Subject: Manual milling machine for tool rooms and training shops

We sell to small tool rooms, repair shops and technical colleges, and we want our own turret milling machine of the knee type. One person works it by hand on one-off jobs: drilling, slotting, facing and boring, one shift a day, among chips and flood coolant. We expect to sell 300 a year.

Customers keep their vices and tooling. The table is therefore 1245 x 229 mm with three 16 mm T-slots at 63.5 mm, and the spindle takes R8. It must carry 200 kg of work without being bolted down. We need travels of at least 800 mm along, 350 mm across and 300 mm up, 400 mm under the spindle, and 480 mm from the column's ways to the spindle. The head should tip until the spindle lies level to either side, lean 40 degrees fore and aft, and swing 35 degrees each way.

Speeds should run from 70 rpm or less to at least 4,500 rpm, adjustable while cutting, with 65 N m at the slow end. The supply is 230 V three-phase, 16 A. Drilling needs 110 mm of stroke and 600 N of thrust from 50 N of hand force. Boring needs powered feeds from 0.05 mm a turn or finer to 0.12 mm or coarser. No crank may need over 100 N, with 1,500 N at the cutter or when raising a full load. Drawings are in inches, so the dials should be too.

With everything at the ends of its travel and the head straight, it must fit a bay 3.0 m wide, 2.2 m deep and 2.5 m high. It may weigh 1,250 kg. It should hold 30 litres of coolant. The operator must see the cut through a guard, and the spindle must not run with the guard clear of the tool. ISO 447 and IEC 60204-1 apply.

The maker is an ordinary machine-tool works with general machining, grinding, sheet metal, welding and painting. Castings, forgings, mouldings, extrusions, heat treatment and electrics can be bought locally.

# The design

**Carrying the work**

The loads come first. I take 1,500 N sideways at the cutter and 200 kg on the table. I put the table at 170 kg, the saddle at 55 and the knee at 170, so 595 kg rests on the elevating screw.

At the end of a 914 mm travel the table's middle is 457 from the saddle's, 230 beyond the saddle's end. Table and work then try to lever it off: 370 kg x 9.81 x 0.23 m = 830 N m. Plain flat ways would need keeper plates. A 60 degree dovetail holds the table down and guides it sideways, with one tapered gib to take up wear, so I use it for table, saddle, knee and ram.

All three feed screws are 31.75 mm Acme with a 5.08 mm lead, which is 0.2 in a turn. A dial of 100 divisions then reads 0.002 in. The knee's bevels, 18 to 36 teeth, halve that to 0.001 in. With friction at 0.15, the screw needs 14.6 mm x (0.055 + 0.155) = 3.1 N mm per newton. Cutting force and slide friction, at 0.1 on the oiled ways, come to about 1,900 N, or 78 N at a crank of 76 mm throw. With the table right out, its ways press two and a half times as hard, and it takes about 100 N. The saddle is then tipped sideways on a knee only 290 wide. Its dovetail wedges, its ways press more than five times as hard, and the cross crank needs about 3,700 N x 3.1 / 76 = 151 N. The knee needs 5,840 N x 3.1 / 2 / 212 mm = 43 N, and about 60 N with the drag of its ways when saddle and table stand at their ends. The lead is shallow enough for the thread to hold the knee. The cross and elevating screws are left-handed, so a clockwise crank feeds away or upward, as ISO 447 wants. Slit bronze nuts for table and saddle close up to remove backlash.

The elevating nut stands on a 347 mm pedestal. With the knee right down the screw's end reaches 73 above the floor, below the chip pan at 148, so it runs into a dry well walled off from the coolant.

The column could be welded or cast. At 300 a year a pattern pays its way, and one grey-iron casting gives ways, ribs, sump and chip pan without long welds to relieve. A solid shaft of this outline would weigh about 1,300 kg by itself, over the limit for the whole machine. I core it to 14 mm walls with ring ribs. The base is 600 x 965. At the left end of travel, table and work pull 370 x 0.157 = 58 kg m over its edge, against 930 x 0.30 = 279 from the rest. With the ram out and swung 80 degrees to that side, the head takes up to 105 x 0.76 = 80 of that. The sump has about 0.48 m2 of floor, and 80 mm of depth in it holds 38 litres. A separate tank would take floor space for nothing.

**Sixty-four to one at the spindle**

From 70 to 4,500 rpm is 64 : 1, and the speed must change under cut. A variable-pulley drive in two ranges would need 8 : 1 in each. Each pulley's running diameter would change 2.8 times, say from 60 to 170, with sliding cones to wear. An inverter does the same with a fixed belt.

An inverter alone fails on torque. For 65 N m through a belt that steps up 1.25, the motor must give 81 N m. At 1,730 rpm that is 14.7 kW, and the supply gives 1.73 x 230 x 16 = 6.4 kVA. So I take a 2.2 kW motor of 12.1 N m and add a back gear. Its output shares the spindle's axis, so it needs two stages: a toothed belt, 36 to 72, then gears, 18 to 78, together 8.67 : 1. High range runs from 500 to 5,000 rpm between 14 and 139 Hz. Low range starts near 60 rpm with 12.1 / 1.25 x 8.67 = 84 N m before losses. Dogs couple high range directly. The gear pair reverses low range, so the operator must set the direction switch to suit.

The motor stands behind the spindle on the belt housing, which leaves the drawbar free from above.

**A head that moves and a spindle that drills**

The spindle runs in two 7207 bearings, 40 apart, with a 6206 above, inside an 85.7 mm quill with 127 of stroke. The lever's knob turns at 197 mm and the pinion's pitch radius is 13.5, so 50 N gives 730 N. The return spring takes up to 70 N of that. Power feed comes from a worm on the spindle through three pairs of change gears, at 0.038, 0.077 and 0.154 mm a turn. A sprung clutch slips at an estimated 600 to 900 N, and the depth stop trips it.

The head tilts on a spigot, clamped by four M12 T-bolts at 78 mm radius. At 30 kN each they hold 4 x 30,000 x 0.15 x 0.078 = 1,400 N m. The cutter, with the quill out and 80 mm of tool, asks 1,500 x 0.419 = 630 N m, and the head's weight about 250 more when it lies level. Worms set tilt and nod, because nobody should steady 105 kg by hand while squaring it. The ram's dovetail is 682 long, so that both locks still bear on it at either end of the stroke.

**Making and buying**

Column, knee, saddle, table, turret, ram, adapter and quill housing are sand cast in GJL-300, with 1.5 degrees of draft and about 4 mm of stock. They are stress relieved before machining. The gear and belt housings are cast A356, since their weight rides on the tilting head. Shafts, screws and dials are turned. The spindle is 20MnCr5, case hardened and ground. Pendant and cabinet are 1.5 mm sheet, laser cut and bent, which needs no tooling. The table screw is 1,511 mm long and needs a lathe to match.

I buy motor, inverter, switchgear, bearings, belts, collet, oil pump, coolant pump and fasteners.

The safety relay watches both contacts of the emergency stop and a sensor beside the guard's rod. If one opens, the inverter brakes the spindle into a resistor, and the contactor drops 3 s later. A power cut needs a fresh start. The cabinet hangs behind the column, where it reaches 816 mm back. The ram's tail reaches 939, so the cabinet costs no depth.

Assembly runs upward: column, pedestal and nut; knee with its screw and bevels, lowered onto the ways; saddle, cross screw, table and table screw; turret, ram and adapter. The spindle goes into its quill and the quill into the housing with its feeds, and that head is bolted on. Back gear, plate, pulleys, belt housing, motor and belt follow, then pendant, cabinet and wiring. The head is squared last.

**Against the brief**

- Table, T-slots and R8: met.
- 200 kg unbolted: met on the estimated masses.
- Travels: met, 914, 406 and 356.
- Under the spindle 476, reach 544: met.
- Head: met, 90 degrees of tilt and 45 of nod each way. The swing is 40 degrees on the pendant's side and 80 on the other. No stop guards the pendant and the cables beyond that, so the turret must get one at each end before release.
- Speed: met, 60 to 5,000 rpm, adjustable in the cut within each range; the range itself is changed at rest. Torque: about 80 N m expected; holding it at 14 Hz without overheating is to be tested.
- Supply: met, about 12 A.
- Drilling: stroke met, 127. Thrust is 660 N less the friction of quill and pinion, which may take only 60; it has to be tried, and the lever made longer if it falls short. Power feeds: met.
- Cranks: missed at the ends of the table's travel, where the cross crank needs about 150 N by calculation. Near the middle it needs 78 N; the table's crank needs up to 100 and the knee's 60. Before release the cross crank's throw must grow from 76 to 150 mm, which gives 3,700 x 3.1 / 150 = 76 N, and the knee's crank must be set further out to clear it. The table's crank has nothing in hand, so its force is to be measured, and its throw lengthened too if that is over 100 N. Inch dials: met at the cranks, but the depth stop's nut is divided in 0.05 mm. Before release its thread and divisions must be in inches too.
- Bay: met, about 2.57 m wide, 1.90 deep and 2.26 high.
- Mass: 1,100 kg estimated; to be weighed.
- Coolant: met, 38 litres.
- Guard: missed in part. The spindle stops above 85 mm of lift, where the shield still hangs 33 below the raised nose. With the quill fully down, though, the nose is then 94 below the shield, and the spindle still runs. Before release the sensor must be made to follow the quill, so that the spindle stops at the same 33 mm at any depth. The guard itself stays on the head, or the quill would drive it into the work; dropped by its full 45 mm, it still hangs 33 + 85 + 45 - 127 = 36 below the lowered nose. The shield's room over the work in deep drilling has to be worked out.
- ISO 447: met at the table, cross and knee cranks; the directions of the head's and ram's controls are still to be checked. IEC 60204-1: the stop circuit follows it; the whole is to be tested.

The model doesn't have these changes yet: it still has the 76 mm cross crank, the knee's crank not set further out, the depth stop in millimetres, a guard sensor that doesn't follow the quill and a turret without stops.

Weak spots remain. Fully forward, the saddle overhangs the knee by about 60 of its 270 mm. For wet work the operator must move the return hose to the table by hand. The spindle's hand brake has no lock. The large castings' curved edges need dressing by hand.

design.py (build123d, millimetres) builds the pieces and their assembly, and ends with product, the parts list, where each made piece names the folder of its shop programs. Its other words: bodies: what moves as one, the first standing still; joins: how the copies of a body hold; joints: a tree, each at 0 in the pose drawn; flexible: thin and springy; stops: copies that meet at the end of a range; loops: pins that close a linkage; couples: gears, screws, belts and cables; followers: pushed along until they touch; springs: their two ends; order: each copy with the way it comes from, and how far; show: about six seconds of the product at work; along: threaded on before the wire is fixed; pushed: stays until it is moved on; carries: the load of its use; yearly: how many are made in a year; spec: the ratings, loads, sizes and flows of such a product; drives: what moves each axis; tools: tool points with their payload; harnesses: wires and cables with their ends, holds and runs, cut to length. Part 1 of 11:

FILE: design.py
"""Turret knee milling machine with a 9 x 49 inch table and an inverter-driven R8 spindle."""

import functools
import math
from typing import NamedTuple

from build123d import *


X, Y, Z = Vector(1, 0, 0), Vector(0, 1, 0), Vector(0, 0, 1)

# ---- Main sizes. y = 0 is the face of the column's ways.
BASE_W, BASE_FRONT, BASE_BACK, BASE_H, PAN_Z = 600, -415, 550, 178, 148
COLUMN_TOP = 1334
KNEE_TOP, KNEE_H, KNEE_W, KNEE_FRONT = 872, 447, 290, -630
SADDLE_L, SADDLE_H, SADDLE_FRONT, SADDLE_BACK = 455, 112, -150, 120
TABLE_L, TABLE_W, TABLE_T = 1245, 229, 80
TABLE_X, TABLE_Y, TABLE_TOP = -24, -338, KNEE_TOP + SADDLE_H + TABLE_T
TURRET_Y, NOD_Y, SPINDLE_Y, HEAD_Z = 228, -115, -360, 1562

X_TRAVEL = 914
X_RANGE = (-X_TRAVEL / 2 - TABLE_X, X_TRAVEL / 2 - TABLE_X)
Y_RANGE, Z_RANGE, RAM_RANGE = (-202, 204), (-190, 166), (-184, 172)
QUILL_STROKE, NOD_SWING, TILT_SWING = 127, 45, 90
TURRET_RANGE = (-80, 40)  # the turret has no stop and turns all round; this much is clear of the pendant and within the cables' slack

# ---- Where each module's origin lies
FLOOR = Location()
KNEE = Pos(0, 0, KNEE_TOP)
SADDLE = Pos(0, TABLE_Y, KNEE_TOP)
TABLE = Pos(TABLE_X, TABLE_Y, TABLE_TOP)
TURRET = Pos(0, TURRET_Y, COLUMN_TOP)
RAM = Pos(0, NOD_Y, HEAD_Z)
HEAD = Pos(0, SPINDLE_Y, HEAD_Z)

RUN = 0.05  # play of a running fit, off the shaft
TIGHT, DOWEL_HOLE = 0.03, 5.98  # interference of a press fit; the reamer for a 6 mm dowel
DRAFT, STOCK = 1.5, 4  # of sand castings: degrees, and stock for machining
LEAN = math.tan(math.radians(DRAFT))
EDGE = 0.5  # the chamfer that breaks a machined edge
LEAD_IN = (0.5, 1.5)  # the cone that starts a fit: on the radius, and along the axis


# ======================================================================== Features
# Along an axis, a point (u, v) gives the other two coordinates in the order x, y, z.

ADD, CUT, KEEP = Mode.ADD, Mode.SUBTRACT, Mode.INTERSECT
AXES = {"X": X, "Y": Y, "Z": Z}


def polar(r, angle):
    return r * math.cos(math.radians(angle)), r * math.sin(math.radians(angle))


def facing(at, way, across=None):
    """A place whose z points along way, and whose x points across."""
    return Plane(origin=at, z_dir=way, x_dir=across).location


def way_of(place):
    return Plane(place).z_dir


def ring_of(count, r, z=0, start=0):
    return [Rot(0, 0, start + 360 * k / count) * Pos(r, 0, z) for k in range(count)]


FLIP = Rot(180, 0, 0)


def square_to(axis, w):
    return {"X": Plane.YZ.offset(w), "Y": Plane.XZ.offset(-w), "Z": Plane.XY.offset(w)}[axis]


def outline(points, plane=Plane.XY):
    """A closed sketch through corners (u, v) or (u, v, radius)."""
    with BuildSketch(plane) as sketch:
        Polygon(*[p[:2] for p in points], align=None)
        for u, v, radius in (p for p in points if len(p) > 2 and p[2]):
            fillet(sketch.vertices().sort_by_distance((u, v, 0))[0], radius)
    return sketch.sketch


def corners(u0, u1, v0, v1, r=0):
    return [(u0, v0, r), (u1, v0, r), (u1, v1, r), (u0, v1, r)]


def both_sides(half):
    """A whole outline from its half at u > 0."""
    return half + [(-p[0], *p[1:]) for p in reversed(half)]


def prism(axis, points, start, end, mode=ADD):
    extrude(outline(points, square_to(axis, start)), end - start, dir=AXES[axis], mode=mode)


def drafted(axis, points, start, end, parting=0, mode=ADD):
    """A prism along X or Z that has this outline, or sketch, at the parting, and draft away from it."""
    sketch = points if isinstance(points, Sketch) else outline(points)
    with BuildPart() as body:
        if start < parting:
            extrude(sketch, parting - start, taper=DRAFT)
            mirror(about=Plane.XY, mode=Mode.REPLACE)
        if end > parting:
            extrude(sketch, end - parting, taper=DRAFT)
    add(square_to(axis, parting).location * body.part, mode=mode)


def crowned(half, v0, v1, r0, r1):
    """An outline whose sides at v0 and v1 have draft from a parting at u = 0."""
    return [(0, v0), (half, v0 + LEAN * half, r0), (half, v1 - LEAN * half, r1), (0, v1), (-half, v1 - LEAN * half, r1), (-half, v0 + LEAN * half, r0)]


def block(x0, x1, y0, y1, z0, z1, mode=ADD):
    with Locations(((x0 + x1) / 2, (y0 + y1) / 2, (z0 + z1) / 2)):
        Box(abs(x1 - x0), abs(y1 - y0), abs(z1 - z0), mode=mode)


def rod(axis, d, start, end, at=(0, 0), mode=ADD):
    with Locations(square_to(axis, (start + end) / 2).location * Pos(*at)):
        Cylinder(d / 2, abs(end - start), mode=mode)


def bore(axis, d, start, end, at=(0, 0)):
    rod(axis, d, start, end, at, CUT)


def rods(places, d, start, end, mode=ADD):
    """A cylinder along the z of each place."""
    with Locations(*[p * Pos(0, 0, (start + end) / 2) for p in places]):
        Cylinder(d / 2, abs(end - start), mode=mode)


def turned(points, place=FLOOR, mode=ADD):
    """A profile of (radius, z) revolved about the z of a place."""
    plane = Plane(place * Plane.XZ.location)
    revolve(outline(points, plane), Axis(place.position, way_of(place)), mode=mode)


def stepped(start, *steps, hole=0):
    """A shaft or sleeve along z from start; each step is (diameter, z at which it ends)."""
    points, z = [(hole / 2, start)], start
    for d, end in steps:
        points, z = points + [(d / 2, z), (d / 2, end)], end
    turned(points + [(hole / 2, z)])


def lead_in(d, z, way, inside=False, place=FLOOR):
    """Cuts the cone at the end of a shaft's seat, or at a bore's mouth; way is 1 if that end looks along +z, else -1."""
    step, length = LEAD_IN[0] * (1 if inside else -1), LEAD_IN[1] * way
    turned([(d / 2, z - length), (d / 2 + step, z), (d / 2 - step, z), (d / 2 - step, z - length)], place, CUT)


def edge_break(axis, u, v, du, dv, start, end):
    """What a chamfer cutter sweeps along the edge at (u, v), as the sizes of a prism; du and dv are 1 or -1, out of the metal."""
    return axis, [(u - du * (EDGE + 1), v + dv), (u + du, v + dv), (u + du, v - dv * (EDGE + 1))], start, end


def break_edges(breaks):
    for sizes in breaks:
        prism(*sizes, CUT)


def lofted(axis, rows, ruled=False, mode=ADD):
    """A loft through rows of (place along the axis, outline)."""
    loft([outline(points, square_to(axis, w)) for w, points in rows], ruled=ruled, mode=mode)


def hexagon(flats, start, end, mode=ADD):
    prism("Z", [polar(flats / math.sqrt(3), 60 * k) for k in range(6)], start, end, mode)


def sector(r0, r1, a0, a1, plane=Plane.XY):
    with BuildSketch(plane) as sketch:
        with BuildLine():
            ThreePointArc(polar(r1, a0), polar(r1, (a0 + a1) / 2), polar(r1, a1))
            Line(polar(r1, a1), polar(r0, a1))
            ThreePointArc(polar(r0, a1), polar(r0, (a0 + a1) / 2), polar(r0, a0))
            Line(polar(r0, a0), polar(r1, a0))
        make_face()
    return sketch.sketch


def arc_slot(r, width, middle, span, plane=Plane.XY):
    with BuildSketch(plane) as sketch:
        SlotArc(Edge.make_three_point_arc(*[polar(r, middle + k * span / 2) for k in (-1, 0, 1)]), width)
    return sketch.sketch


def milled(sketch, r):
    """A sketch's face with its inside corners rounded, as a cutter leaves them."""
    face = sketch.face()
    return face.fillet_2d(r, [v for v in face.vertices() if sum(face.is_inside(Vector(v) + polar(0.05, a)) for a in range(1, 360, 10)) > 19])


def dogs(count, r, start, end, phase=0):
    """Cuts the gaps of a dog clutch out to radius r; the mating half has phase 0.5."""
    for k in range(count):
        middle, half = 360 * (k + phase) / count, 90 / count + 0.15
        extrude(sector(2, r + 1, middle - half, middle + half, Plane.XY.offset(start)), end - start, dir=Z, mode=CUT)


# ======================================================================== Standard parts

PITCH = {3: 0.5, 4: 0.7, 5: 0.8, 6: 1, 8: 1.25, 10: 1.5, 12: 1.75, 16: 2, 20: 2.5}
CLEAR = {3: 3.4, 4: 4.5, 5: 5.5, 6: 6.6, 8: 9, 10: 11, 12: 13.5, 16: 17.5}
FLATS = {3: 5.5, 4: 7, 5: 8, 6: 10, 8: 13, 10: 16, 12: 18, 16: 24}
CAP_HEAD = {**FLATS, 5: 8.5}
BUTTON_HEAD = {3: 5.7, 4: 7.6, 5: 9.5, 6: 10.5, 8: 14, 10: 17.5}
SOCKET = {3: 2, 4: 2.5, 5: 3, 6: 4, 8: 5, 10: 6, 12: 8}
CAP_SOCKET = {3: 2.5, 4: 3, 5: 4, 6: 5, 8: 6, 10: 8, 12: 10}
NUT_H = {4: 3.2, 5: 4.7, 6: 5.2, 8: 6.8, 10: 8.4, 12: 10.8}
WASHER = {10: (10.5, 20, 2), 12: (13, 24, 2.5)}
KM4, SET_NUT, KM8 = (20, 32, 6), (35, 52, 9), (40, 58, 9)
NUT_SCREW = Rot(0, 0, 45) * facing((SET_NUT[0] / 2 + 4, 0, 5), X)  # locks a nut whose shaft has no room for a tab washer's slot
CAP, BUTTON, SUNK, HEX, GRUB, STUD, PAN = "ISO4762", "ISO7380", "ISO10642", "ISO4017", "ISO4026", "ROD", "large pan head screw DIN 921"
CIRCLIP = {8: (7.6, 12, 0.8), 12: (11.5, 15.4, 1), 14: (13.4, 18.5, 1), 18: (17, 22, 1.2), 25: (23.9, 30, 1.2), 35: (33, 41, 1.5)}
BORE_CLIP = {68: (71, 59, 2.5)}  # DIN 472: groove, inside, thickness
BEARINGS = {6000: (10, 26, 8), 6004: (20, 42, 12), 6007: (35, 62, 14), 6008: (40, 68, 15), 6202: (15, 35, 11), 6203: (17, 40, 12),
            6204: (20, 47, 14), 6206: (30, 62, 16), 6807: (35, 47, 7), 7207: (35, 72, 17), 3305: (25, 62, 25.4)}


class Screws(NamedTuple):
    """Like screws. Each place is the middle of the face under a head, in the product's frame."""
    kind: str
    d: int
    length: float
    places: list

    def within(self, frame):
        return [frame.inverse() * p for p in self.places]


def clear(screws, frame, sink=0):
    """Clearance holes in the piece that lies at frame; sink is the room over the head's seat."""
    places, d = screws.within(frame), screws.d
    rods(places, CLEAR[d], -screws.length, 1, CUT)
    if screws.kind == SUNK:
        for p in places:
            turned([(0, -1.12 * d), (1.12 * d, 0), (1.12 * d, 1), (0, 1)], p, CUT)
    if sink:
        rods(places, {CAP: CAP_HEAD[d] + 1.5, PAN: 2.5 * d + 1, HEX: 2.5 * d}[screws.kind], 0, sink, CUT)


def tap(screws, frame):
    """Tapped holes in the piece that lies at frame, with the core hole beyond the thread; screws may be a list."""
    holes = []
    for like in screws if isinstance(screws, list) else [screws]:
        d, pitch = like.d, PITCH[like.d]
        with BuildPart() as hole:
            stepped(-like.length - 4 * pitch, (d - pitch, -like.length - 1.5 * pitch), (d, 1))
        holes += [place * hole.part for place in like.within(frame)]
    add(holes, mode=CUT)


def make_screw(screws):
    kind, d, length, _ = screws
    with BuildPart() as screw:
        turned([(0, -length), (0.43 * d, -length), (d / 2, 0.07 * d - length), (d / 2, 0), (0, 0)])
        if kind == CAP:
            turned([(0, 0), (CAP_HEAD[d] / 2, 0), (CAP_HEAD[d] / 2, 0.9 * d), (CAP_HEAD[d] / 2 - 0.1 * d, d), (0, d)])
            hexagon(CAP_SOCKET[d], 0.45 * d, d, CUT)
        elif kind == BUTTON:
            r = BUTTON_HEAD[d] / 2
            turned([(0, 0), (r, 0), (r, 0.08 * d), (0.9 * r, 0.22 * d), (0.45 * r, 0.55 * d), (0, 0.55 * d)])
            hexagon(SOCKET[d], 0.2 * d, d, CUT)
        elif kind == SUNK:
            turned([(0, -0.62 * d), (d / 2, -0.62 * d), (1.12 * d, 0), (0, 0)])
            hexagon(SOCKET[d], -0.44 * d, 0, CUT)
        elif kind == HEX:
            hexagon(FLATS[d], 0, 0.625 * d)
        elif kind == GRUB:
            hexagon(d / 2, -0.45 * d, 0, CUT)
        elif kind == PAN:
            rod("Z", 2.5 * d, 0, 0.55 * d)
            block(-2 * d, 2 * d, -d / 8, d / 8, 0.3 * d, d, CUT)
    return screw.part


def make_nut(d):
    with BuildPart() as nut:
        hexagon(FLATS[d], 0, NUT_H[d])
        bore("Z", d, 0, NUT_H[d])
    return nut.part


def make_dome_nut():
    with BuildPart() as nut:
        hexagon(FLATS[12], 0, 9.6)
        turned([(0, 9.6), (8.55, 9.6), (8.55, 24, 8.2), (0, 24)])
        bore("Z", 12, 0, 14.4)
    return nut.part


def make_ring(inside, outside, height):
    with BuildPart() as ring:
        stepped(0, (outside, height), hole=inside)
    return ring.part


def make_lock_nut(d, outside, height, screw=0):
    """Slotted round nut; its pressing face lies on z = 0."""
    with BuildPart() as nut:
        turned([(d / 2, 0), (d / 2 + 4, 0), (outside / 2, 1.5), (outside / 2, height), (d / 2, height)])
        with PolarLocations(outside / 2, 4):
            Box(4, 5, 2 * height, mode=CUT)
        if screw:
            rods([NUT_SCREW], screw, -6, 6, CUT)
    return nut.part


class TabWasher(NamedTuple):
    """DIN 5406, for a slotted nut. Its inner tab is so wide, and ends at this radius."""
    nut: tuple
    ring: float
    outside: float
    t: float
    tab: float
    tab_r: float


MB4, MB8 = TabWasher(KM4, 26, 36, 1, 4, 8.5), TabWasher(KM8, 50, 62, 1.25, 6, 17.5)


def make_tab_washer(washer):
    """The inner tab lies in the shaft's slot on +x, and the outer one beyond it is bent up into the nut."""
    (d, nut_d, _), ring, outside, t, tab, tab_r = washer
    bend = nut_d / 2 - 1.9
    with BuildPart() as part:
        stepped(0, (ring, t), hole=d + 0.1)
        with Locations(*ring_of(11, (ring + outside) / 4 - 0.5, t / 2)[1:]):
            Box((outside - ring) / 2, 4, t)
        block(tab_r, d / 2 + 1, RUN - tab / 2, tab / 2 - RUN, 0, t)
        prism("Y", [(d / 2 + 1, 0), (bend + t, 0), (bend + t, 5), (bend, 5), (bend, t), (d / 2 + 1, t)], -2.4, 2.4)
    return part.part


def make_pin(d, length):
    with BuildPart() as pin:
        rod("Z", d, 0, length)
        chamfer(pin.edges().filter_by(GeomType.CIRCLE), d / 10)
    return pin.part


def make_circlip(d):
    with BuildPart() as clip:
        groove, outside, t = CIRCLIP[d]
        extrude(sector(groove / 2, outside / 2, 15, 345), t, dir=Z)
    return clip.part


def circlip_groove(d, z):
    groove, outside, t = CIRCLIP[d]
    turned(corners(groove / 2, outside / 2, z, z + t), mode=CUT)


def make_bore_clip(d):
    with BuildPart() as clip:
        groove, inside, t = BORE_CLIP[d]
        extrude(sector(inside / 2, groove / 2, 15, 345), t, dir=Z)
    return clip.part


def make_roll_pin(d, length):
    with BuildPart() as pin:
        add(make_pin(d, length))
        bore("Z", 0.6 * d, 0, length)
        block(0, d, -d / 20, d / 20, 0, length, CUT)
    return pin.part


def make_inner_ring(number):
    d, outside, width = BEARINGS[number]
    return make_ring(d, d + 0.32 * (outside - d), width)


def make_outer_ring(number):
    """A bearing's outer ring with its balls and shields."""
    d, outside, width = BEARINGS[number]
    return make_ring(d + 0.32 * (outside - d) + 0.1, outside, width)


class Spring(NamedTuple):
    """A compression spring with closed ends."""
    wire: float
    outer: float
    active_coils: float
    free_length: float
    fitted_length: float


def make_spring(spring):
    return make_ring(spring.outer - 2 * spring.wire, spring.outer, spring.fitted_length)


class Key(NamedTuple):
    """A parallel key on the +x side of a shaft along z: sunk so deep, its middle at z, its ends round or square."""
    width: float
    height: float
    length: float
    sunk: float
    shaft: float
    z: float
    square: bool = False

    @property
    def place(self):
        return facing((self.shaft / 2 - self.sunk, 0, self.z), X, Z)


KEYSEAT_R = 1.5  # in the corners of a square key's seat


def make_key(key, corner=0):
    with BuildPart() as part:
        with BuildSketch():
            if key.square:
                add(outline(corners(-key.length / 2 - corner, key.length / 2 + corner, -key.width / 2, key.width / 2, corner)))
            else:
                SlotOverall(key.length, key.width)
        extrude(amount=key.height)
    return part.part


def keyseat(key, frame=FLOOR):
    add(frame * key.place * make_key(key, KEYSEAT_R), mode=CUT)


def keyway(key, start, end):
    block(0, key.shaft / 2 - key.sunk + key.height + 0.3, -key.width / 2, key.width / 2, start, end, CUT)


# ======================================================================== Gears
# 20 degree involute teeth, 2.25 modules deep. A wheel has a tooth on +x, a worm a gap.

PRESSURE = math.radians(20)


def flank(module, teeth, backlash):
    """(radius, half angle of the tooth) at the root, and at the start, middle and tip of the involute."""
    pitch = module * teeth / 2
    base, root, tip = pitch * math.cos(PRESSURE), pitch - 1.25 * module, pitch + module

    def half(r):
        roll = math.acos(min(base / r, 1))
        return math.degrees((math.pi * module / 2 - backlash) / (2 * pitch) + math.tan(PRESSURE) - PRESSURE - math.tan(roll) + roll)

    start = max(base, root + 0.2 * module)
    return [(r, half(r)) for r in (root, start, (start + tip) / 2, tip)]


def toothed(side, teeth, plane, turn=0, other=None):
    """other is the counter-clockwise side of a tooth, if the two differ."""
    edges = []
    for k in range(teeth):
        middle = turn + 360 * k / teeth
        up, down = [polar(r, middle - a) for r, a in side], [polar(r, middle + a) for r, a in reversed(other or side)]
        onward = polar(side[0][0], middle + 360 / teeth - side[0][1])
        edges += [Edge.make_line(*up[:2]), Edge.make_three_point_arc(*up[1:]), Edge.make_line(up[3], down[0]),
                  Edge.make_three_point_arc(*down[:3]), Edge.make_line(*down[2:]), Edge.make_line(down[3], onward)]
    return plane * Face(Wire(edges))


def spur(module, teeth, start, end, turn=0):
    extrude(toothed(flank(module, teeth, 0.05 * module), teeth, Plane.XY.offset(start), turn), end - start, dir=Z)


class WormSet(NamedTuple):
    """A single-start right-hand worm of pitch diameter d, and its helical wheel."""
    module: float
    teeth: int
    d: float
    length: float
    face: float

    @property
    def apart(self):
        return (self.module * self.teeth + self.d) / 2


def worm_teeth(gears):
    side = flank(gears.module, gears.teeth, 0.08 * gears.module)
    twist = math.degrees(gears.face / (gears.d * gears.teeth))
    loft([toothed(side, gears.teeth, Plane.XY.offset(s * gears.face / 2), s * twist) for s in (-1, 1)], ruled=True)


THROAT_PLAY = 0.08  # comes off each flank of a throated wheel


def throat_flank(gears, z, side):
    """As flank(), for one side of the tooth that the worm's thread leaves at z from the middle of a throated wheel."""
    module, pitch, reach = gears.module, gears.module * gears.teeth / 2, gears.d / 2 + 1.25 * gears.module
    root, tip = gears.apart - math.sqrt(reach ** 2 - z ** 2), pitch + module

    def room(r, turn):
        toward, along = polar(r, turn)
        depth, helix = math.hypot(gears.apart - toward, z), module / 2 * math.atan2(z, gears.apart - toward)
        gap = math.pi / 4 * module - THROAT_PLAY + (depth - gears.d / 2) * math.tan(PRESSURE)
        return gap + side * (helix + pitch * math.radians(turn) - along) if depth < reach + 0.001 else math.inf

    radii = [root + share * (tip - root) for share in (0, 0.3, 0.65, 1)]
    return [(r, math.degrees(min(room(r, k / 2) for k in range(-80, 81)) / pitch)) for r in radii]


def throat_section(gears, z):
    return toothed(throat_flank(gears, z, -1), gears.teeth, Plane.XY.offset(z), other=throat_flank(gears, z, 1))


@functools.cache
def worm_thread(module, d, length):
    lead, root, past = math.pi * module, d / 2 - 1.25 * module, d / 2 + 1.2 * module
    narrow, wide = (lead / 4 + 0.03 * module + (r - d / 2) * math.tan(PRESSURE) for r in (root, past))
    with BuildPart() as groove:
        sweep(outline([(root, -narrow), (past, -wide), (past, wide), (root, narrow)], Plane.XZ), Edge.make_helix(lead, lead, d / 2), is_frenet=True)
    with BuildPart() as worm:
        Cylinder(d / 2 + module, length, rotation=(0, 0, 90))
        turns = math.ceil(length / 2 / lead + 0.5)
        for k in range(-turns, turns):
            add(Pos(0, 0, k * lead) * groove.part, mode=CUT, clean=False)
    return worm.part


def bevel_teeth(module, teeth, mate):
    """Trims a blank to straight bevel teeth whose cone has its apex at the origin and opens along +z."""
    cone = math.atan2(teeth, mate)
    pitch = module * teeth / 2 / math.cos(cone)
    rays = [(r * math.cos(cone) / (module * mate / 2 - (r - pitch) * math.sin(cone)), a / math.cos(cone))
            for r, a in flank(module, teeth / math.cos(cone), 0.06 * module)]
    loft([toothed([(slope * z, a) for slope, a in rays], teeth, Plane.XY.offset(z)) for z in (module * 4, module * 28)], ruled=True, mode=KEEP)


# ======================================================================== Dovetails, gibs and locks

SLOPE = 1 / math.tan(math.radians(60))
GIB_T, GIB_TAPER, GIB_SINK, LIP_CHAMFER = 11, 1 / 50, 6, 1
GIB_SET, GIB_SEAT_D = 12, 21  # its screws drive a gib in so far, which takes up 0.24
LOCK_HEAD, LOCK_CANT, HANDLE_D, LEVER_D, HANDLE_TIGHT = 18, 22, 8, 10, 0.04
HANDLE_L, SHORT_HANDLE_L, KNEE_HANDLE_L = 72, 52, 115
HANDLE_SPOT_D, HANDLE_SPOT = 10, 1.5  # a canted cross hole starts from a spot face round the handle's lower end
KNOB_D, KNOB_ROD_D, KNOB_THREAD_L = 32, 12, 16  # ball knobs of the quill's lever and the brake
LOCK_BORE, LOCK_PLUNGER_L = 8.5, 10  # a plunger lies in the tap hole between each lock screw and its gib


class Way(NamedTuple):
    """A 60 degree dovetail. In its frame z runs along the slide, from the middle of the hollow half, x points to
    the gib, and y from the tongue's tip to its root. relief is the room over the tip."""
    frame: Location
    half: float
    depth: float
    length: float
    relief: float

    @property
    def gib(self):
        return self.frame * Pos(self.half, 0, GIB_SET / 2)

    def edge(self, y):
        return self.half + RUN / 2 - SLOPE * y

    def gib_back(self, y, z):
        return self.edge(y) + GIB_T + GIB_TAPER * z

    def gib_seats(self):
        """The screws at the gib's thick and thin end, each driven home."""
        y, z = self.depth / 2, self.length / 2 - GIB_SINK - GIB_SET
        return Screws(PAN, 8, 25, [self.frame * facing((self.gib_back(y, s * z) + 7.5, y, s * z), s * Z) for s in (1, -1)])

    def gib_screws(self):
        thick, thin = self.gib_seats().places
        return self.gib_seats()._replace(places=[thick * Pos(0, 0, GIB_SET), thin])

    def plunger(self, z):
        """The place of a lock's plunger, whose bevel lies flat on the gib's back."""
        return self.frame * facing((self.gib_back(self.depth / 2, z), self.depth / 2, z), X, (0, SLOPE, -GIB_TAPER))

    def lock(self, z, handle):
        """The place of the lock screw behind that plunger; its handle points along handle."""
        return self.frame * facing((self.gib_back(self.depth / 2, z) + LOCK_PLUNGER_L, self.depth / 2, z), X, handle)


def tongue(way, frame, start, end, root=0):
    """The solid half, from start to end along the way's z, in the piece that lies at frame."""
    foot, lip = way.depth + root, way.half - 2 * SLOPE
    half = [(lip - EDGE, 0), (lip, EDGE), (lip, 2), (way.half - SLOPE * foot, foot)]
    plane = Plane(frame.inverse() * way.frame).offset(start)
    extrude(outline(both_sides(half), plane), end - start, dir=plane.z_dir)


def channel(way, frame):
    """The hollow half, tapered on the gib's side, with chamfered lips and seats for the gib's screws."""
    plane, floor, lip, out = Plane(frame.inverse() * way.frame), -way.relief, way.depth - LIP_CHAMFER, 2 * LIP_CHAMFER
    loft([outline([(-way.edge(floor), floor), (way.gib_back(floor, z), floor), (way.gib_back(lip, z), lip), (way.gib_back(lip, z) + out, lip + out),
                   (-way.edge(lip) - out, lip + out), (-way.edge(lip), lip)], plane.offset(z)) for z in (-way.length / 2 - 2, way.length / 2 + 2)], ruled=True, mode=CUT)
    rods(way.gib_seats().within(frame), GIB_SEAT_D, -1, GIB_SINK + GIB_SET + 1, CUT)


def make_gib(way):
    y0, y1, end = -way.relief, way.depth - 0.1, (way.length - GIB_SET) / 2 - GIB_SINK
    with BuildPart() as gib:
        lofted("Z", [(z, [(way.edge(y0) - way.half, y0), (way.gib_back(y0, z + GIB_SET / 2) - way.half, y0),
                          (way.gib_back(y1, z + GIB_SET / 2) - way.half, y1), (way.edge(y1) - way.half, y1)]) for z in (-end, end)], ruled=True)
    return gib.part


def handle_seat(length, cant):
    return Pos(0, 0, length - LOCK_HEAD / 2) * Rot(0, 90 - cant, 0) * Pos(0, 0, -9)


def lock_bores(locks, frame, length):
    places = [frame.inverse() * p for p in locks]
    rods(places, 10, -3, length, CUT)
    rods(places, LOCK_BORE, -LOCK_PLUNGER_L - 4, 0, CUT)


def make_lock_plunger():
    with BuildPart() as plunger:
        rod("Z", LOCK_BORE - 2 * RUN, -3, LOCK_PLUNGER_L)
        split(bisect_by=Plane((0, 0, 0), z_dir=(SLOPE, 0, 1)))
    return plunger.part


def make_lock_screw(length, cant, handle=HANDLE_D):
    """M10 screw with a cross hole for the handle. Its flat point is the origin."""
    with BuildPart() as screw:
        turned([(0, 0), (4, 0), (5, 1), (5, length - LOCK_HEAD), (LOCK_HEAD / 2, length - LOCK_HEAD), (LOCK_HEAD / 2, length, 2), (0, length)])
        rods([handle_seat(length, cant)], handle, -5, 25, CUT)
        if cant:
            rods([handle_seat(length, cant)], HANDLE_SPOT_D, -5, HANDLE_SPOT, CUT)
    return screw.part


def make_ball_knob():
    """The end of its rod is the origin."""
    with BuildPart() as knob:
        with Locations((0, 0, -2)):
            Sphere(KNOB_D / 2)
        split(bisect_by=Plane.XY.offset(-KNOB_THREAD_L))
        bore("Z", KNOB_ROD_D, -KNOB_THREAD_L, 2)
    return knob.part


def make_lock_handle(length, d=HANDLE_D):
    with BuildPart() as handle:
        turned([(0, 0), ((d + HANDLE_TIGHT) / 2, 0, 1), ((d + HANDLE_TIGHT) / 2, 24), (5.5, length, 4), (0, length)])
    return handle.part


# ======================================================================== Lubrication
# The hand pump feeds a junction with four metering units: the two feed nuts, and the ways of table, saddle and knee.
# A felt wick in each nut's oil hole shares their shot, and keeps the drillings full between shots.

OIL_WAY, OIL_GROOVE, OIL_TUBE = 4, 1.5, 4
UNION_H, METER_H, ELBOW_H, ELBOW_REACH = 17, 28, 12, 18.5


def ports(places):
    """The M6 threads of fittings that are seated at these places."""
    return Screws(STUD, 6, 5, places)


def oil_ways(drillings):
    """Each drilling is a place in its piece, and a depth."""
    add([place * Pos(0, 0, -depth) * Solid.make_cylinder(OIL_WAY / 2, depth + 1) for place, depth in drillings], mode=CUT)


def make_union(height):
    """Straight push-in fitting for a 4 mm tube."""
    with BuildPart() as union:
        stepped(-5, (6, 0), (9.8, height))
        hexagon(10, 0, height - 9)
        bore("Z", 2.5, -5, height)
    return union.part


def make_elbow():
    """Push-in elbow; the tube leaves along x."""
    with BuildPart() as elbow:
        stepped(-5, (6, 0), (9, ELBOW_H))
        hexagon(10, 0, 4)
        rod("X", 10.5, -5, ELBOW_REACH, (0, ELBOW_H))
        bore("Z", 2.8, -5, ELBOW_H + 2)
        bore("X", 2.5, 0, ELBOW_REACH, (0, ELBOW_H))
    return elbow.part


def make_grease_nipple():
    with BuildPart() as nipple:
        turned([(0, -5), (3, -5), (3, 3), (2.3, 4), (2.3, 6), (3.25, 7), (3.25, 8), (2, 10), (0, 10)])
        hexagon(7, 0, 3)
        bore("Z", 2, -5, 10)
    return nipple.part


# ======================================================================== Column and base

# Rows up the column: z, half width, front, back, corner radius
COLUMN_FOOT = [(PAN_Z - 2, 272, -8, 541, 62), (174, 250, 26, 540, 55), (220, 225, 48, 536, 48), (295, 207, 58, 528, 42)]
COLUMN_SHAFT = [COLUMN_FOOT[-1], (480, 196, 60, 510, 40), (1017, 179, 60, 451, 45), (COLUMN_TOP, 169, 60, 400, 48)]
COLUMN_WALL, COLUMN_DECK, COLUMN_MOUTH = 14, 30, 276
# The hollow lies one wall inside these rows
COLUMN_HOLLOW = [(PAN_Z - 20, 244, 34, 536, 55), (174, 244, 34, 536, 55), (220, 220, 52, 534, 48), (295, 205, 60, 527, 42), *COLUMN_SHAFT[1:3],
                 (COLUMN_TOP - COLUMN_DECK, 170, 60, 405, 48)]
RIB_T, RIB_H, COLUMN_RIBS = 11, 20, (330, 510, 920, 1120)
BASE_R, BASE_DRAFT, BASE_RIM, BASE_NOTCH = 40, 5, 20, 12
SUMP_Z = (BASE_NOTCH + 12, PAN_Z - 14)
# It stands by itself: with the full load at the end of every travel it tips only at 9 degrees. Anchor bolts are the user's, and are left off
ANCHORS = [(s * 254, y) for s in (-1, 1) for y in (BASE_FRONT + 41, BASE_BACK - 41)]
WAYS_Z, WAYS_CHANNEL = (280, 1173), corners(-83, 83, -20, 14, 6)
COLUMN_BREAKS = [sizes for s, end in ((-1, BASE_FRONT), (1, BASE_BACK)) for sizes in (  # the inner edges of the ways, and the feet
    edge_break("Z", s * WAYS_CHANNEL[1][0], 0, -s, -1, *WAYS_Z), edge_break("Y", s * BASE_W / 2, 0, s, -1, BASE_FRONT, BASE_BACK),
    edge_break("X", end, 0, s, -1, -BASE_W / 2, BASE_W / 2))]
STRAINERS = [Pos(s * 150, -75, PAN_Z) for s in (-1, 1)]
HATCH = facing((-199, 260, 720), -X, Y)
HATCH_W, HATCH_H = 240, 350

Z_WAY = Way(KNEE * Pos(0, 0, -KNEE_H / 2), 147, 30, KNEE_H, 0)
Y_WAY = Way(SADDLE * facing((0, (SADDLE_FRONT + SADDLE_BACK) / 2, 28), -Y, -X), 92, 28, SADDLE_BACK - SADDLE_FRONT, 2)
X_WAY = Way(SADDLE * facing((0, 0, SADDLE_H - 26), -X, -Y), 82, 26, SADDLE_L, 2)

LEAD_D, LEAD = 31.75, 5.08  # 1 1/4-5 Acme; left-handed for saddle and knee, so that a clockwise crank feeds away or upward (ISO 447)
LIFT_Y, PEDESTAL_Z, PEDESTAL_H, LIFT_NUT_FLANGE = -210, 158, 347, 10
PEDESTAL = Pos(0, LIFT_Y, PEDESTAL_Z)
LIFT_NUT = PEDESTAL * Pos(0, 0, PEDESTAL_H)
GREASE_NIPPLE = LIFT_NUT * facing((0, 42, LIFT_NUT_FLANGE / 2), Y)

STRAINER_SCREWS = Screws(BUTTON, 6, 10, [s * p for s in STRAINERS for p in ring_of(2, 59, 1.5, -45)])
HATCH_SCREWS = Screws(BUTTON, 6, 12, [HATCH * Pos(u * (HATCH_W / 2 - 13), v * (HATCH_H / 2 - 13), 2) for u in (-1, 1) for v in (-1, 1)])
PEDESTAL_SCREWS = Screws(CAP, 10, 40, [PEDESTAL * p for p in ring_of(2, 70, 26)])
LIFT_NUT_SCREWS = Screws(SUNK, 6, 20, [LIFT_NUT * p for p in ring_of(3, 33, LIFT_NUT_FLANGE, 30)])
KNEE_STOP_SCREW = Screws(CAP, 10, 20, [facing((0, 14, KNEE_TOP + Z_RANGE[1]), -Y)])


def column_rows(rows, wall=0):
    """The mould parts at x = 0, so the back has draft; a core forms the front."""
    return [(z, [(wall - w, front + wall, r - wall), (w - wall, front + wall, r - wall), *crowned(w - wall, front, back - wall + 2, 0, r - wall)[2:5]])
            for z, w, front, back, r in rows]


def base_outline(inset):
    return corners(inset - BASE_W / 2, BASE_W / 2 - inset, BASE_FRONT + inset, BASE_BACK - inset, BASE_R - inset)


def pan_side(rim, pad=72):
    """Half the outline inside the base's rim, going round the anchors' pads."""
    return [(BASE_W / 2 - pad, BASE_FRONT + rim, 12), (BASE_W / 2 - pad, BASE_FRONT + pad, 30), (BASE_W / 2 - rim, BASE_FRONT + pad, 12),
            (BASE_W / 2 - rim, BASE_BACK - pad, 12), (BASE_W / 2 - pad, BASE_BACK - pad, 30), (BASE_W / 2 - pad, BASE_BACK - rim, 12)]


def pump_outline(land, r):
    return corners(-PUMP_OPENING_W / 2 - land, PUMP_OPENING_W / 2 + land, PUMP_SILL - land, PUMP_SILL + PUMP_OPENING_H + land, r)


def hatch_outline(inset, r):
    y, z = HATCH.position.Y, HATCH.position.Z
    return corners(y + inset - HATCH_W / 2, y + HATCH_W / 2 - inset, z + inset - HATCH_H / 2, z + HATCH_H / 2 - inset, r)


@functools.cache
def column_core():
    """The coolant sump and the shaft's hollow."""
    (floor, roof), ribs = SUMP_Z, (LIFT_Y, 20)
    with BuildSketch(Plane.XY.offset(floor)) as sump:
        add(outline(both_sides([corner[:2] for corner in pan_side(BASE_DRAFT + 12)])))
        with Locations(*[(0, y) for y in ribs]):
            Rectangle(BASE_W, RIB_T, mode=CUT)
        with Locations((0, LIFT_Y)):
            Circle(88, mode=CUT)
        fillet(sump.vertices(), 20)
    with BuildPart() as core:
        extrude(sump.sketch, roof - floor, dir=Z)
        fillet(core.edges().filter_by(Plane.XY), 5)
        for y in ribs:  # windows for the coolant
            for s in (-1, 1):
                prism("Y", corners(s * 115, s * 245, floor + 8, roof - 30, 25), y - RIB_T, y + RIB_T)
        rods(STRAINERS, 88, -20, 0)
        prism("Z", corners(-110, 110, Z_WAY.depth + 2, 90, 14), WAYS_Z[0] + 25, WAYS_Z[1] - 15)
        lofted("Z", column_rows(COLUMN_HOLLOW, COLUMN_WALL), ruled=True)
        with Locations(*[(0, TURRET_Y, z) for z in COLUMN_RIBS]):  # ring ribs
            Box(BASE_W, 2 * BASE_BACK, RIB_T, mode=CUT)
        lofted("Z", column_rows(COLUMN_HOLLOW[3:], COLUMN_WALL + RIB_H), ruled=True)
        rod("Z", COLUMN_MOUTH - 2 * STOCK, COLUMN_TOP - COLUMN_DECK - 1, COLUMN_TOP + STOCK, (0, TURRET_Y))
        prism("X", hatch_outline(25, 25), HATCH.position.X - STOCK, -150)
        prism("Y", pump_outline(0, 12), PUMP.position.Y, PUMP_FACE + STOCK)
    return core.part


def well_core():
    """The elevating screw's dry well, walled off from the sump."""
    with BuildPart() as core:
        turned([(0, SUMP_Z[0]), (74, SUMP_Z[0], 5), (74, 126), (50, 140), (50, PEDESTAL_Z + STOCK), (0, PEDESTAL_Z + STOCK)], Pos(0, LIFT_Y))
    return core.part


@functools.cache
def column_casting():
    neck, pad = Z_WAY.half - SLOPE * (Z_WAY.depth + 2), HATCH.position.X
    with BuildPart() as casting:
        # base: a chip pan with a pad at each anchor
        lofted("Z", [(-STOCK, base_outline(0)), (BASE_H, base_outline(BASE_DRAFT))], ruled=True)
        fillet(casting.edges().group_by(Axis.Z)[-1], 6)
        prism("Z", both_sides(pan_side(BASE_DRAFT + BASE_RIM)[:4]), PAN_Z, BASE_H, CUT)
        block(-145, 145, BASE_FRONT, BASE_BACK, -STOCK, BASE_NOTCH, CUT)
        block(-BASE_W / 2, BASE_W / 2, -150, 340, -STOCK, BASE_NOTCH, CUT)
        rod("Z", 176, PAN_Z, PEDESTAL_Z + STOCK, (0, LIFT_Y))
        # shaft, ways and pads
        lofted("Z", column_rows(COLUMN_FOOT))
        lofted("Z", column_rows([*COLUMN_SHAFT[:-1], (COLUMN_TOP + STOCK, *COLUMN_SHAFT[-1][1:])]))
        prism("Z", both_sides([(Z_WAY.half + STOCK, -STOCK), (Z_WAY.half + STOCK, 2), (neck + STOCK, Z_WAY.depth + 2)]), *WAYS_Z)
        prism("Z", [(x - math.copysign(STOCK, x), y - STOCK, r) for x, y, r in WAYS_CHANNEL], *WAYS_Z, CUT)
        prism("X", [(Z_WAY.depth + 2, WAYS_Z[0]), (72, WAYS_Z[0] - 10), (72, WAYS_Z[1] + 22), (Z_WAY.depth + 2, WAYS_Z[1])], -neck, neck)
        drafted("X", hatch_outline(-1, 16), pad - STOCK, pad + 25, pad + 25)
        for s in (-1, 1):
            drafted("X", corners(ARM_Y - 29.5, ARM_Y + 31, COLUMN_TOP - 56, COLUMN_TOP + STOCK), *sorted((s * 125, s * (ARM_PAD_X + STOCK))), s * 125)
        rods([*CABINET_SCREWS.places, COLUMN_EARTH], 32, -72, STOCK - SHEET)
        prism("Y", pump_outline(PUMP_LAND + 1, 12), PUMP_FACE - 41, PUMP_FACE + STOCK)
        turned([(0, -18), (19, -18), (17, STOCK), (0, STOCK)], COOLANT_VALVE)
        add([column_core(), well_core()], mode=CUT)
        rods(KNEE_STOP_SCREW.places, 30, -32, -1)
    return casting.part


def make_column():
    middle = Z_WAY.frame.position.Z
    with BuildPart() as column:
        add(column_casting())
        block(-BASE_W, BASE_W, BASE_FRONT - 1, BASE_BACK + 1, 0, COLUMN_TOP, KEEP)
        for pad in column_pads().values():
            block(*pad, CUT)
        block(-160, 160, -10, Z_WAY.depth + 2, *WAYS_Z, CUT)
        tongue(Z_WAY, FLOOR, WAYS_Z[0] - middle, WAYS_Z[1] - middle, root=2)
        prism("Z", WAYS_CHANNEL, *WAYS_Z, CUT)
        break_edges(COLUMN_BREAKS)
        bore("Z", COLUMN_MOUTH, COLUMN_TOP - COLUMN_DECK - 1, COLUMN_TOP, (0, TURRET_Y))
        rods([Pos(*at) for at in ANCHORS], 20, 0, BASE_H + 12, CUT)
        rods([CORE_PLUG], 26, -25, 1, CUT)
        rods([COOLANT_VALVE], PIPE_D, -VALVE_BOSS, 1, CUT)
        tap(column_taps(), FLOOR)
    return column.part


def column_taps():
    through_pan = STRAINER_SCREWS._replace(length=PAN_Z - SUMP_Z[1] + 2)
    return [through_pan, HATCH_SCREWS, PEDESTAL_SCREWS, KNEE_STOP_SCREW, ARM_BRACKET_SCREWS, CABINET_SCREWS, COLUMN_STUD, PUMP_COVER_SCREWS, zero_screws(TURRET_ZERO)]


def column_pads():
    """The room that the cutter sweeps over each pad."""
    back, (x, y, z) = CABINET.position.Y - CABINET_W / 2, COOLANT_VALVE.position
    return {"pedestal": (-95, 95, LIFT_Y - 95, LIFT_Y + 95, PEDESTAL_Z, PEDESTAL_Z + 10),
            "hatch": (HATCH.position.X - 10, HATCH.position.X, 130, 390, 535, 905),
            "cabinet": (-20, 150, back, back + 10, 485, 955),
            "pump": (-120, 120, PUMP_FACE, PUMP_FACE + 10, 185, 460),
            "valve": (x - 10, x, y - 25, y + 25, z - 25, z + 25),
            "right arm": (ARM_PAD_X, ARM_PAD_X + 10, ARM_Y - 35, ARM_Y + 35, COLUMN_TOP - 60, COLUMN_TOP + 10),
            "left arm": (-ARM_PAD_X - 10, -ARM_PAD_X, ARM_Y - 35, ARM_Y + 35, COLUMN_TOP - 60, COLUMN_TOP + 10)}


CORE_PLUG = facing((35, 60, 1250), -Y)


def make_core_plug():
    with BuildPart() as plug:
        turned([(0, 0), (11, 0), (11, -10), (13.2, -10), (13.2, 0), (16, 0), (16, 3, 2), (0, 3)])
    return plug.part


def make_hatch():
    with BuildPart() as hatch:
        prism("Z", corners(-HATCH_W / 2, HATCH_W / 2, -HATCH_H / 2, HATCH_H / 2, 15), 0, 2)
        rods([HATCH.inverse() * p for p in RETURN_SOCKETS], DRAIN_D + 0.5, -2, 0, CUT)
        clear(HATCH_SCREWS, HATCH)
    return hatch.part


def make_strainer():
    with BuildPart() as strainer:
        prism("Z", corners(-54, 54, -54, 54, 12), 0, 1.5)
        rods([FLOOR, *ring_of(6, 12), *ring_of(12, 24), *ring_of(18, 36)], 4, 0, 1.5, CUT)
        clear(STRAINER_SCREWS, STRAINERS[0])
    return strainer.part


def pedestal_casting():
    top = PEDESTAL_H + STOCK
    with BuildPart() as casting:
        with BuildSketch(Plane.XZ):
            with BuildLine():
                ThreePointArc((75, 29), (66, 165), (43, PEDESTAL_H))
                Polyline((43, PEDESTAL_H), (42.5, top - 1), (20, top), (20, PEDESTAL_H - 65), (40, PEDESTAL_H - 90), (53, 150), (56, -STOCK), (84, 1 - STOCK), (84, 22), (80, 25.9), (78, 26))
                RadiusArc((78, 26), (75, 29), 3.1)
            make_face()
        revolve(axis=Axis.Z)
    return casting.part


def make_pedestal():
    with BuildPart() as pedestal:
        add(pedestal_casting())
        block(-90, 90, -90, 90, 0, PEDESTAL_H, KEEP)
        bore("Z", 48, PEDESTAL_H - 75, PEDESTAL_H)
        clear(PEDESTAL_SCREWS, PEDESTAL, sink=220)
        tap(LIFT_NUT_SCREWS, PEDESTAL)
    return pedestal.part


def make_elevating_nut():
    with BuildPart() as nut:
        stepped(-65, (48 - RUN, 0), (84, LIFT_NUT_FLANGE), hole=LEAD_D)
        clear(LIFT_NUT_SCREWS, LIFT_NUT)
        oil_ways([(LIFT_NUT.inverse() * GREASE_NIPPLE, 30)])
        tap(ports([GREASE_NIPPLE]), LIFT_NUT)
    return nut.part


# ======================================================================== Coolant
# The pan drains through the strainers to the sump, into which the pump hangs from the shelf of its cover.
# A hose inside the column leads to the valve. The jointed nozzle reaches the cutter, and is parked hanging down.
# The return hose empties through the hatch into the column, and so into the sump. Its free end is parked in the hatch too; it reaches the table's left port over all travels.

PIPE_D, PIPE_PITCH, PIPE_L, COOLANT_WAY, COOLANT_HOSE = 16.66, 1.337, 10, 8, 12  # G 3/8
PUMP_FACE, PUMP_SILL, PUMP_OPENING_W, PUMP_OPENING_H, PUMP_LAND = 546, 212, 180, 220, 22
PUMP_COVER_T, SHELF_W, SHELF_L, PUMP_DEPTH, PUMP_FLANGE, PUMP_BOWL_D = 3, 144, 175, 180, 8, 88
HOSE_ELBOW_H, HOSE_ELBOW_REACH, VALVE_BOSS, VALVE_H, VALVE_REACH, VALVE_PLUG_D = 18, 26, 26, 34, 28, 16
NOZZLE_LINKS, NOZZLE_PITCH, NOZZLE_L = 40, 20, 840
DRAIN_D, DRAIN_PITCH, DRAIN_L = 20.96, 1.814, 12  # G 1/2
PUMP_COVER = facing((0, PUMP_FACE + PUMP_COVER_T, PUMP_SILL), -Y, X)
PUMP = Pos(0, 444, PUMP_SILL + 2 * PUMP_COVER_T)
PUMP_BOX = PUMP * facing((58, 26, 98), Y, X)
PUMP_GLAND = facing((PUMP_BOX.position.X, PUMP_COVER.position.Y, PUMP_BOX.position.Z), Y)
COOLANT_VALVE = facing((-184, 140, 1200), -X, -Z)
NOZZLE = COOLANT_VALVE * facing((VALVE_REACH, 0, VALVE_H), X)
HOSE_ELBOWS = [PUMP * facing((0, -64, 24), -Y, Z), COOLANT_VALVE * Pos(0, 0, -VALVE_BOSS) * FLIP]
HOSE_ENDS = [p * facing((HOSE_ELBOW_REACH, 0, HOSE_ELBOW_H), X) for p in HOSE_ELBOWS]
RETURN_D, RETURN_BORE, RETURN_SPAN, RETURN_RISE, RETURN_OFF, RETURN_SOCKET = 21, 15, 110, 660, 22, (DRAIN_D, 27, 34)
RETURN_HOSE = facing(HATCH.position + (-2, 0, -110), -X, -Y)
RETURN_SOCKETS = [RETURN_HOSE * Pos(s * RETURN_SPAN / 2, 0, -2) * FLIP for s in (-1, 1)]

PUMP_COVER_SCREWS = Screws(BUTTON, 6, 16, [PUMP_COVER * Pos(s * (PUMP_OPENING_W + PUMP_LAND) / 2, y) * FLIP for s in (-1, 1) for y in (0, PUMP_OPENING_H)])
PUMP_SCREWS = Screws(CAP, 6, 20, [PUMP * p for p in ring_of(4, 56, PUMP_FLANGE, 45)])
PUMP_NUTS = [p * Pos(0, 0, -PUMP_FLANGE - PUMP_COVER_T) * FLIP for p in PUMP_SCREWS.places]


def make_pump_cover():
    """It lies on its outer face, with y = 0 at the opening's sill; the shelf is bent in between two ears."""
    t, shelf, half = PUMP_COVER_T, SHELF_W / 2, PUMP_OPENING_W / 2 + PUMP_LAND
    with BuildPart() as cover:
        prism("X", [(t, 0, 2 * t), (t, SHELF_L), (2 * t, SHELF_L), (2 * t, t, t), (4 * t, t), (4 * t, 0)], -shelf, shelf)
        fillet(cover.edges().filter_by(Axis.Y).group_by(Axis.Z)[-1], 10)
        prism("Z", both_sides([(shelf + t, 4 * t), (shelf + t, -PUMP_LAND), (half, -PUMP_LAND, 11), (half, PUMP_OPENING_H + PUMP_LAND, 11)]), 0, t)
        rods([PUMP_COVER.inverse() * PUMP], PUMP_BOWL_D + 2, -t, 0, CUT)
        rods([PUMP_COVER.inverse() * PUMP_GLAND], 16.3, -t, 0, CUT)
        clear(PUMP_SCREWS, PUMP_COVER)
        clear(PUMP_COVER_SCREWS, PUMP_COVER)
    return cover.part


def make_coolant_pump():
    """Its flange lies on z = 0. It draws in under its bowl, and delivers through its leg."""
    r, low, outlet = PUMP_BOWL_D / 2, -PUMP_DEPTH, PUMP.inverse() * HOSE_ELBOWS[0]
    with BuildPart() as pump:
        turned([(0, low + 24), (r - 6, low + 24), (r - 6, low + 6), (15, low + 6), (15, low), (r, low, 3), (r, low + 35), (30, low + 45), (30, -16), (r, -6), (r, 0),
                (64, 0), (64, PUMP_FLANGE), (40, PUMP_FLANGE), (40, 40), (48, 46), (48, 150, 12), (0, 150)])
        rods([outlet], 26, -30, 0)
        prism("X", corners(-26, 26, 70, 126, 5), 35, 72)  # terminal box
        bore("Z", 12, low + 24, outlet.position.Z + 6, (0, -20))
        rods([outlet], COOLANT_WAY + 2, -44, 0, CUT)
        rods([outlet], PIPE_D, -PIPE_L - 2, 0, CUT)
        clear(PUMP_SCREWS, PUMP)
    return pump.part


def make_hose_elbow():
    """Push-in elbow; the hose leaves along x."""
    with BuildPart() as elbow:
        stepped(-PIPE_L, (PIPE_D, 0), (16, HOSE_ELBOW_H))
        hexagon(19, 0, 6)
        rod("X", 20, -10, HOSE_ELBOW_REACH, (0, HOSE_ELBOW_H))
        bore("Z", COOLANT_WAY + 1, -PIPE_L, HOSE_ELBOW_H + 5)
        bore("X", COOLANT_WAY, 0, HOSE_ELBOW_REACH, (0, HOSE_ELBOW_H))
    return elbow.part

def make_valve_body():
    """The coolant comes in along z and leaves along x."""
    with BuildPart() as body:
        stepped(-PIPE_L, (PIPE_D, 0), (20, VALVE_H - 14), (26, VALVE_H + 14), hole=COOLANT_WAY + 1)
        hexagon(22, 0, 8)
        rod("X", 22, 0, VALVE_REACH, (0, VALVE_H))
        bore("Z", VALVE_PLUG_D, VALVE_H - 10, VALVE_H + 14)
        bore("X", COOLANT_WAY, 0, VALVE_REACH, (0, VALVE_H))
        bore("X", PIPE_D, VALVE_REACH - PIPE_L - 2, VALVE_REACH, (0, VALVE_H))
    return body.part


def make_valve_plug():
    """Open, its lever points along the outlet; a quarter turn shuts it."""
    with BuildPart() as plug:
        rod("Z", VALVE_PLUG_D - RUN, VALVE_H - 10, VALVE_H + 16)
        prism("Z", corners(-11, 40, -9, 9, 8), VALVE_H + 14 + RUN, VALVE_H + 21)
        bore("Z", COOLANT_WAY + 1, VALVE_H - 10, VALVE_H + 5)
        bore("X", COOLANT_WAY, 0, VALVE_PLUG_D, (0, VALVE_H))
    return plug.part


def make_return_hose():
    """It has a swivel elbow at each end, and stands in a bow along y."""
    half = RETURN_SPAN / 2
    with BuildLine(Plane.XY.offset(RETURN_OFF)) as path:
        FilletPolyline((-half, 0), (-half, RETURN_RISE), (half, RETURN_RISE), (half, 0), radius=half - 1)
    with BuildPart() as elbow:
        stepped(-DRAIN_L, (DRAIN_D, 0), (20, RETURN_OFF))
        hexagon(27, 0, 8)
        rod("Y", 25, -13, 40, (0, RETURN_OFF))
    with BuildPart() as hose:
        ends = [Pos(s * half, 0) for s in (-1, 1)]
        add([end * elbow.part for end in ends])
        for d, mode in ((RETURN_D, ADD), (RETURN_BORE, CUT)):
            with BuildSketch(Plane((-half, 0, RETURN_OFF), z_dir=Y)):
                Circle(d / 2)
            sweep(path=path.line, mode=mode)
        rods(ends, RETURN_BORE - 1, -DRAIN_L, RETURN_OFF + 8, CUT)
    return hose.part


def make_nozzle():
    links = [(r, 8 + k * NOZZLE_PITCH + z) for k in range(NOZZLE_LINKS) for r, z in ((8, 0), (12, 3), (12, 11))]
    with BuildPart() as nozzle:
        turned([(COOLANT_WAY / 2, -PIPE_L), (PIPE_D / 2, -PIPE_L), (PIPE_D / 2, 0), *links, (8, 8 + NOZZLE_LINKS * NOZZLE_PITCH), (5, NOZZLE_L), (COOLANT_WAY / 2, NOZZLE_L)])
        hexagon(19, 0, 7)
        bore("Z", COOLANT_WAY, 0, 7)
    return nozzle.part


# ======================================================================== Dials and cranks
# Each feed shaft ends alike. Its frame has z = 0 on the outer face of its bearing, and z pointing out.

X_SCREW_Z, Y_SCREW_Z, LIFT_SHAFT_Z = 88, -27, -94  # over the knee's top
TABLE_BRACKET_L, CROSS_PAD, CROSS_BRACKET_T = 35, 21, 23
CROSS_INNER_SPACER, CROSS_OUTER_SPACER, CROSS_SPACER_L = (20, 27), (40, 47 - RUN), 30  # they spread the cross screw's two bearings
CROSS_STACK = 2 * BEARINGS[6204][2] + CROSS_SPACER_L
CROSS_SPIGOT, CROSS_NECK = CROSS_STACK + 6, CROSS_STACK + 16
LIFT_ANGLE, LIFT_REACH = 26, 425
LIFT_WAY = Vector(*polar(1, -90 - LIFT_ANGLE), 0)
LIFT_SHAFT = KNEE * facing((0, LIFT_Y, LIFT_SHAFT_Z), LIFT_WAY, -Z)  # from the bevels' apex
LIFT_SCREW = KNEE * facing((0, LIFT_Y, LIFT_SHAFT_Z), -Z, LIFT_WAY)
X_SCREW = SADDLE * facing((TABLE_X, 0, X_SCREW_Z), X, Z)
X_REACH = TABLE_L / 2 + TABLE_BRACKET_L
X_ENDS = [SADDLE * facing((TABLE_X + s * X_REACH, 0, X_SCREW_Z), s * X, Z) for s in (1, -1)]
Y_END = KNEE * facing((0, KNEE_FRONT - CROSS_PAD - CROSS_BRACKET_T, Y_SCREW_Z), -Y, Z)
Z_END = LIFT_SHAFT * Pos(0, 0, LIFT_REACH) * Rot(0, 0, 180)
FEED_ENDS = [*X_ENDS, Y_END, Z_END]
CRANKS = [end * Rot(0, 0, turn) for end, turn in zip(FEED_ENDS, (0, 180, 157, 180))]  # x points to the grip

CAP_D, CAP_T, DIAL_END, DIAL_NUT_END, CRANK_SEAT, CRANK_HUB = 84, 10, 36, 48, 58, 28
CRANK_THROW, KNEE_CRANK_THROW, KNEE_CRANK_SET, GRIP_STUD = 76, 212, 132, 10  # the knee's crank is set out past the cross crank's grip
CRANK_KEY = Key(5, 5, 20, 3, 16, CRANK_SEAT + 12)
KNEE_CRANK_SEAT, KNEE_CRANK_HUB = CRANK_SEAT + 24, 40
CRANK_CLUTCH_DOG = 5.7  # lower than the crank's dogs, which alone bear endwise
GRIPS = [*[p * Pos(CRANK_THROW, 0, CRANK_SEAT + CRANK_HUB / 2 + 10) for p in CRANKS[:3]], CRANKS[3] * Pos(KNEE_CRANK_THROW, 0, KNEE_CRANK_SEAT + KNEE_CRANK_SET)]
# The table screw is located at its right end, where a shim fills the seat; the left bearing floats so far each way
X_FLOAT = 0.5
X_SEAT, SEAT_SHIM, DIAL_SHIM = BEARINGS[6204][2] + 2 * X_FLOAT, (37, 47 - RUN, 2 * X_FLOAT), (20 + RUN, 28, X_FLOAT)
FEED_BEARINGS = [*[p * Pos(0, 0, -14 - sunk) for p, sunk in zip(FEED_ENDS, (0, X_FLOAT, 0, 0))], Y_END * Pos(0, 0, -CROSS_STACK)]
CROSS_SPACERS = FEED_BEARINGS[2] * Pos(0, 0, -CROSS_SPACER_L)
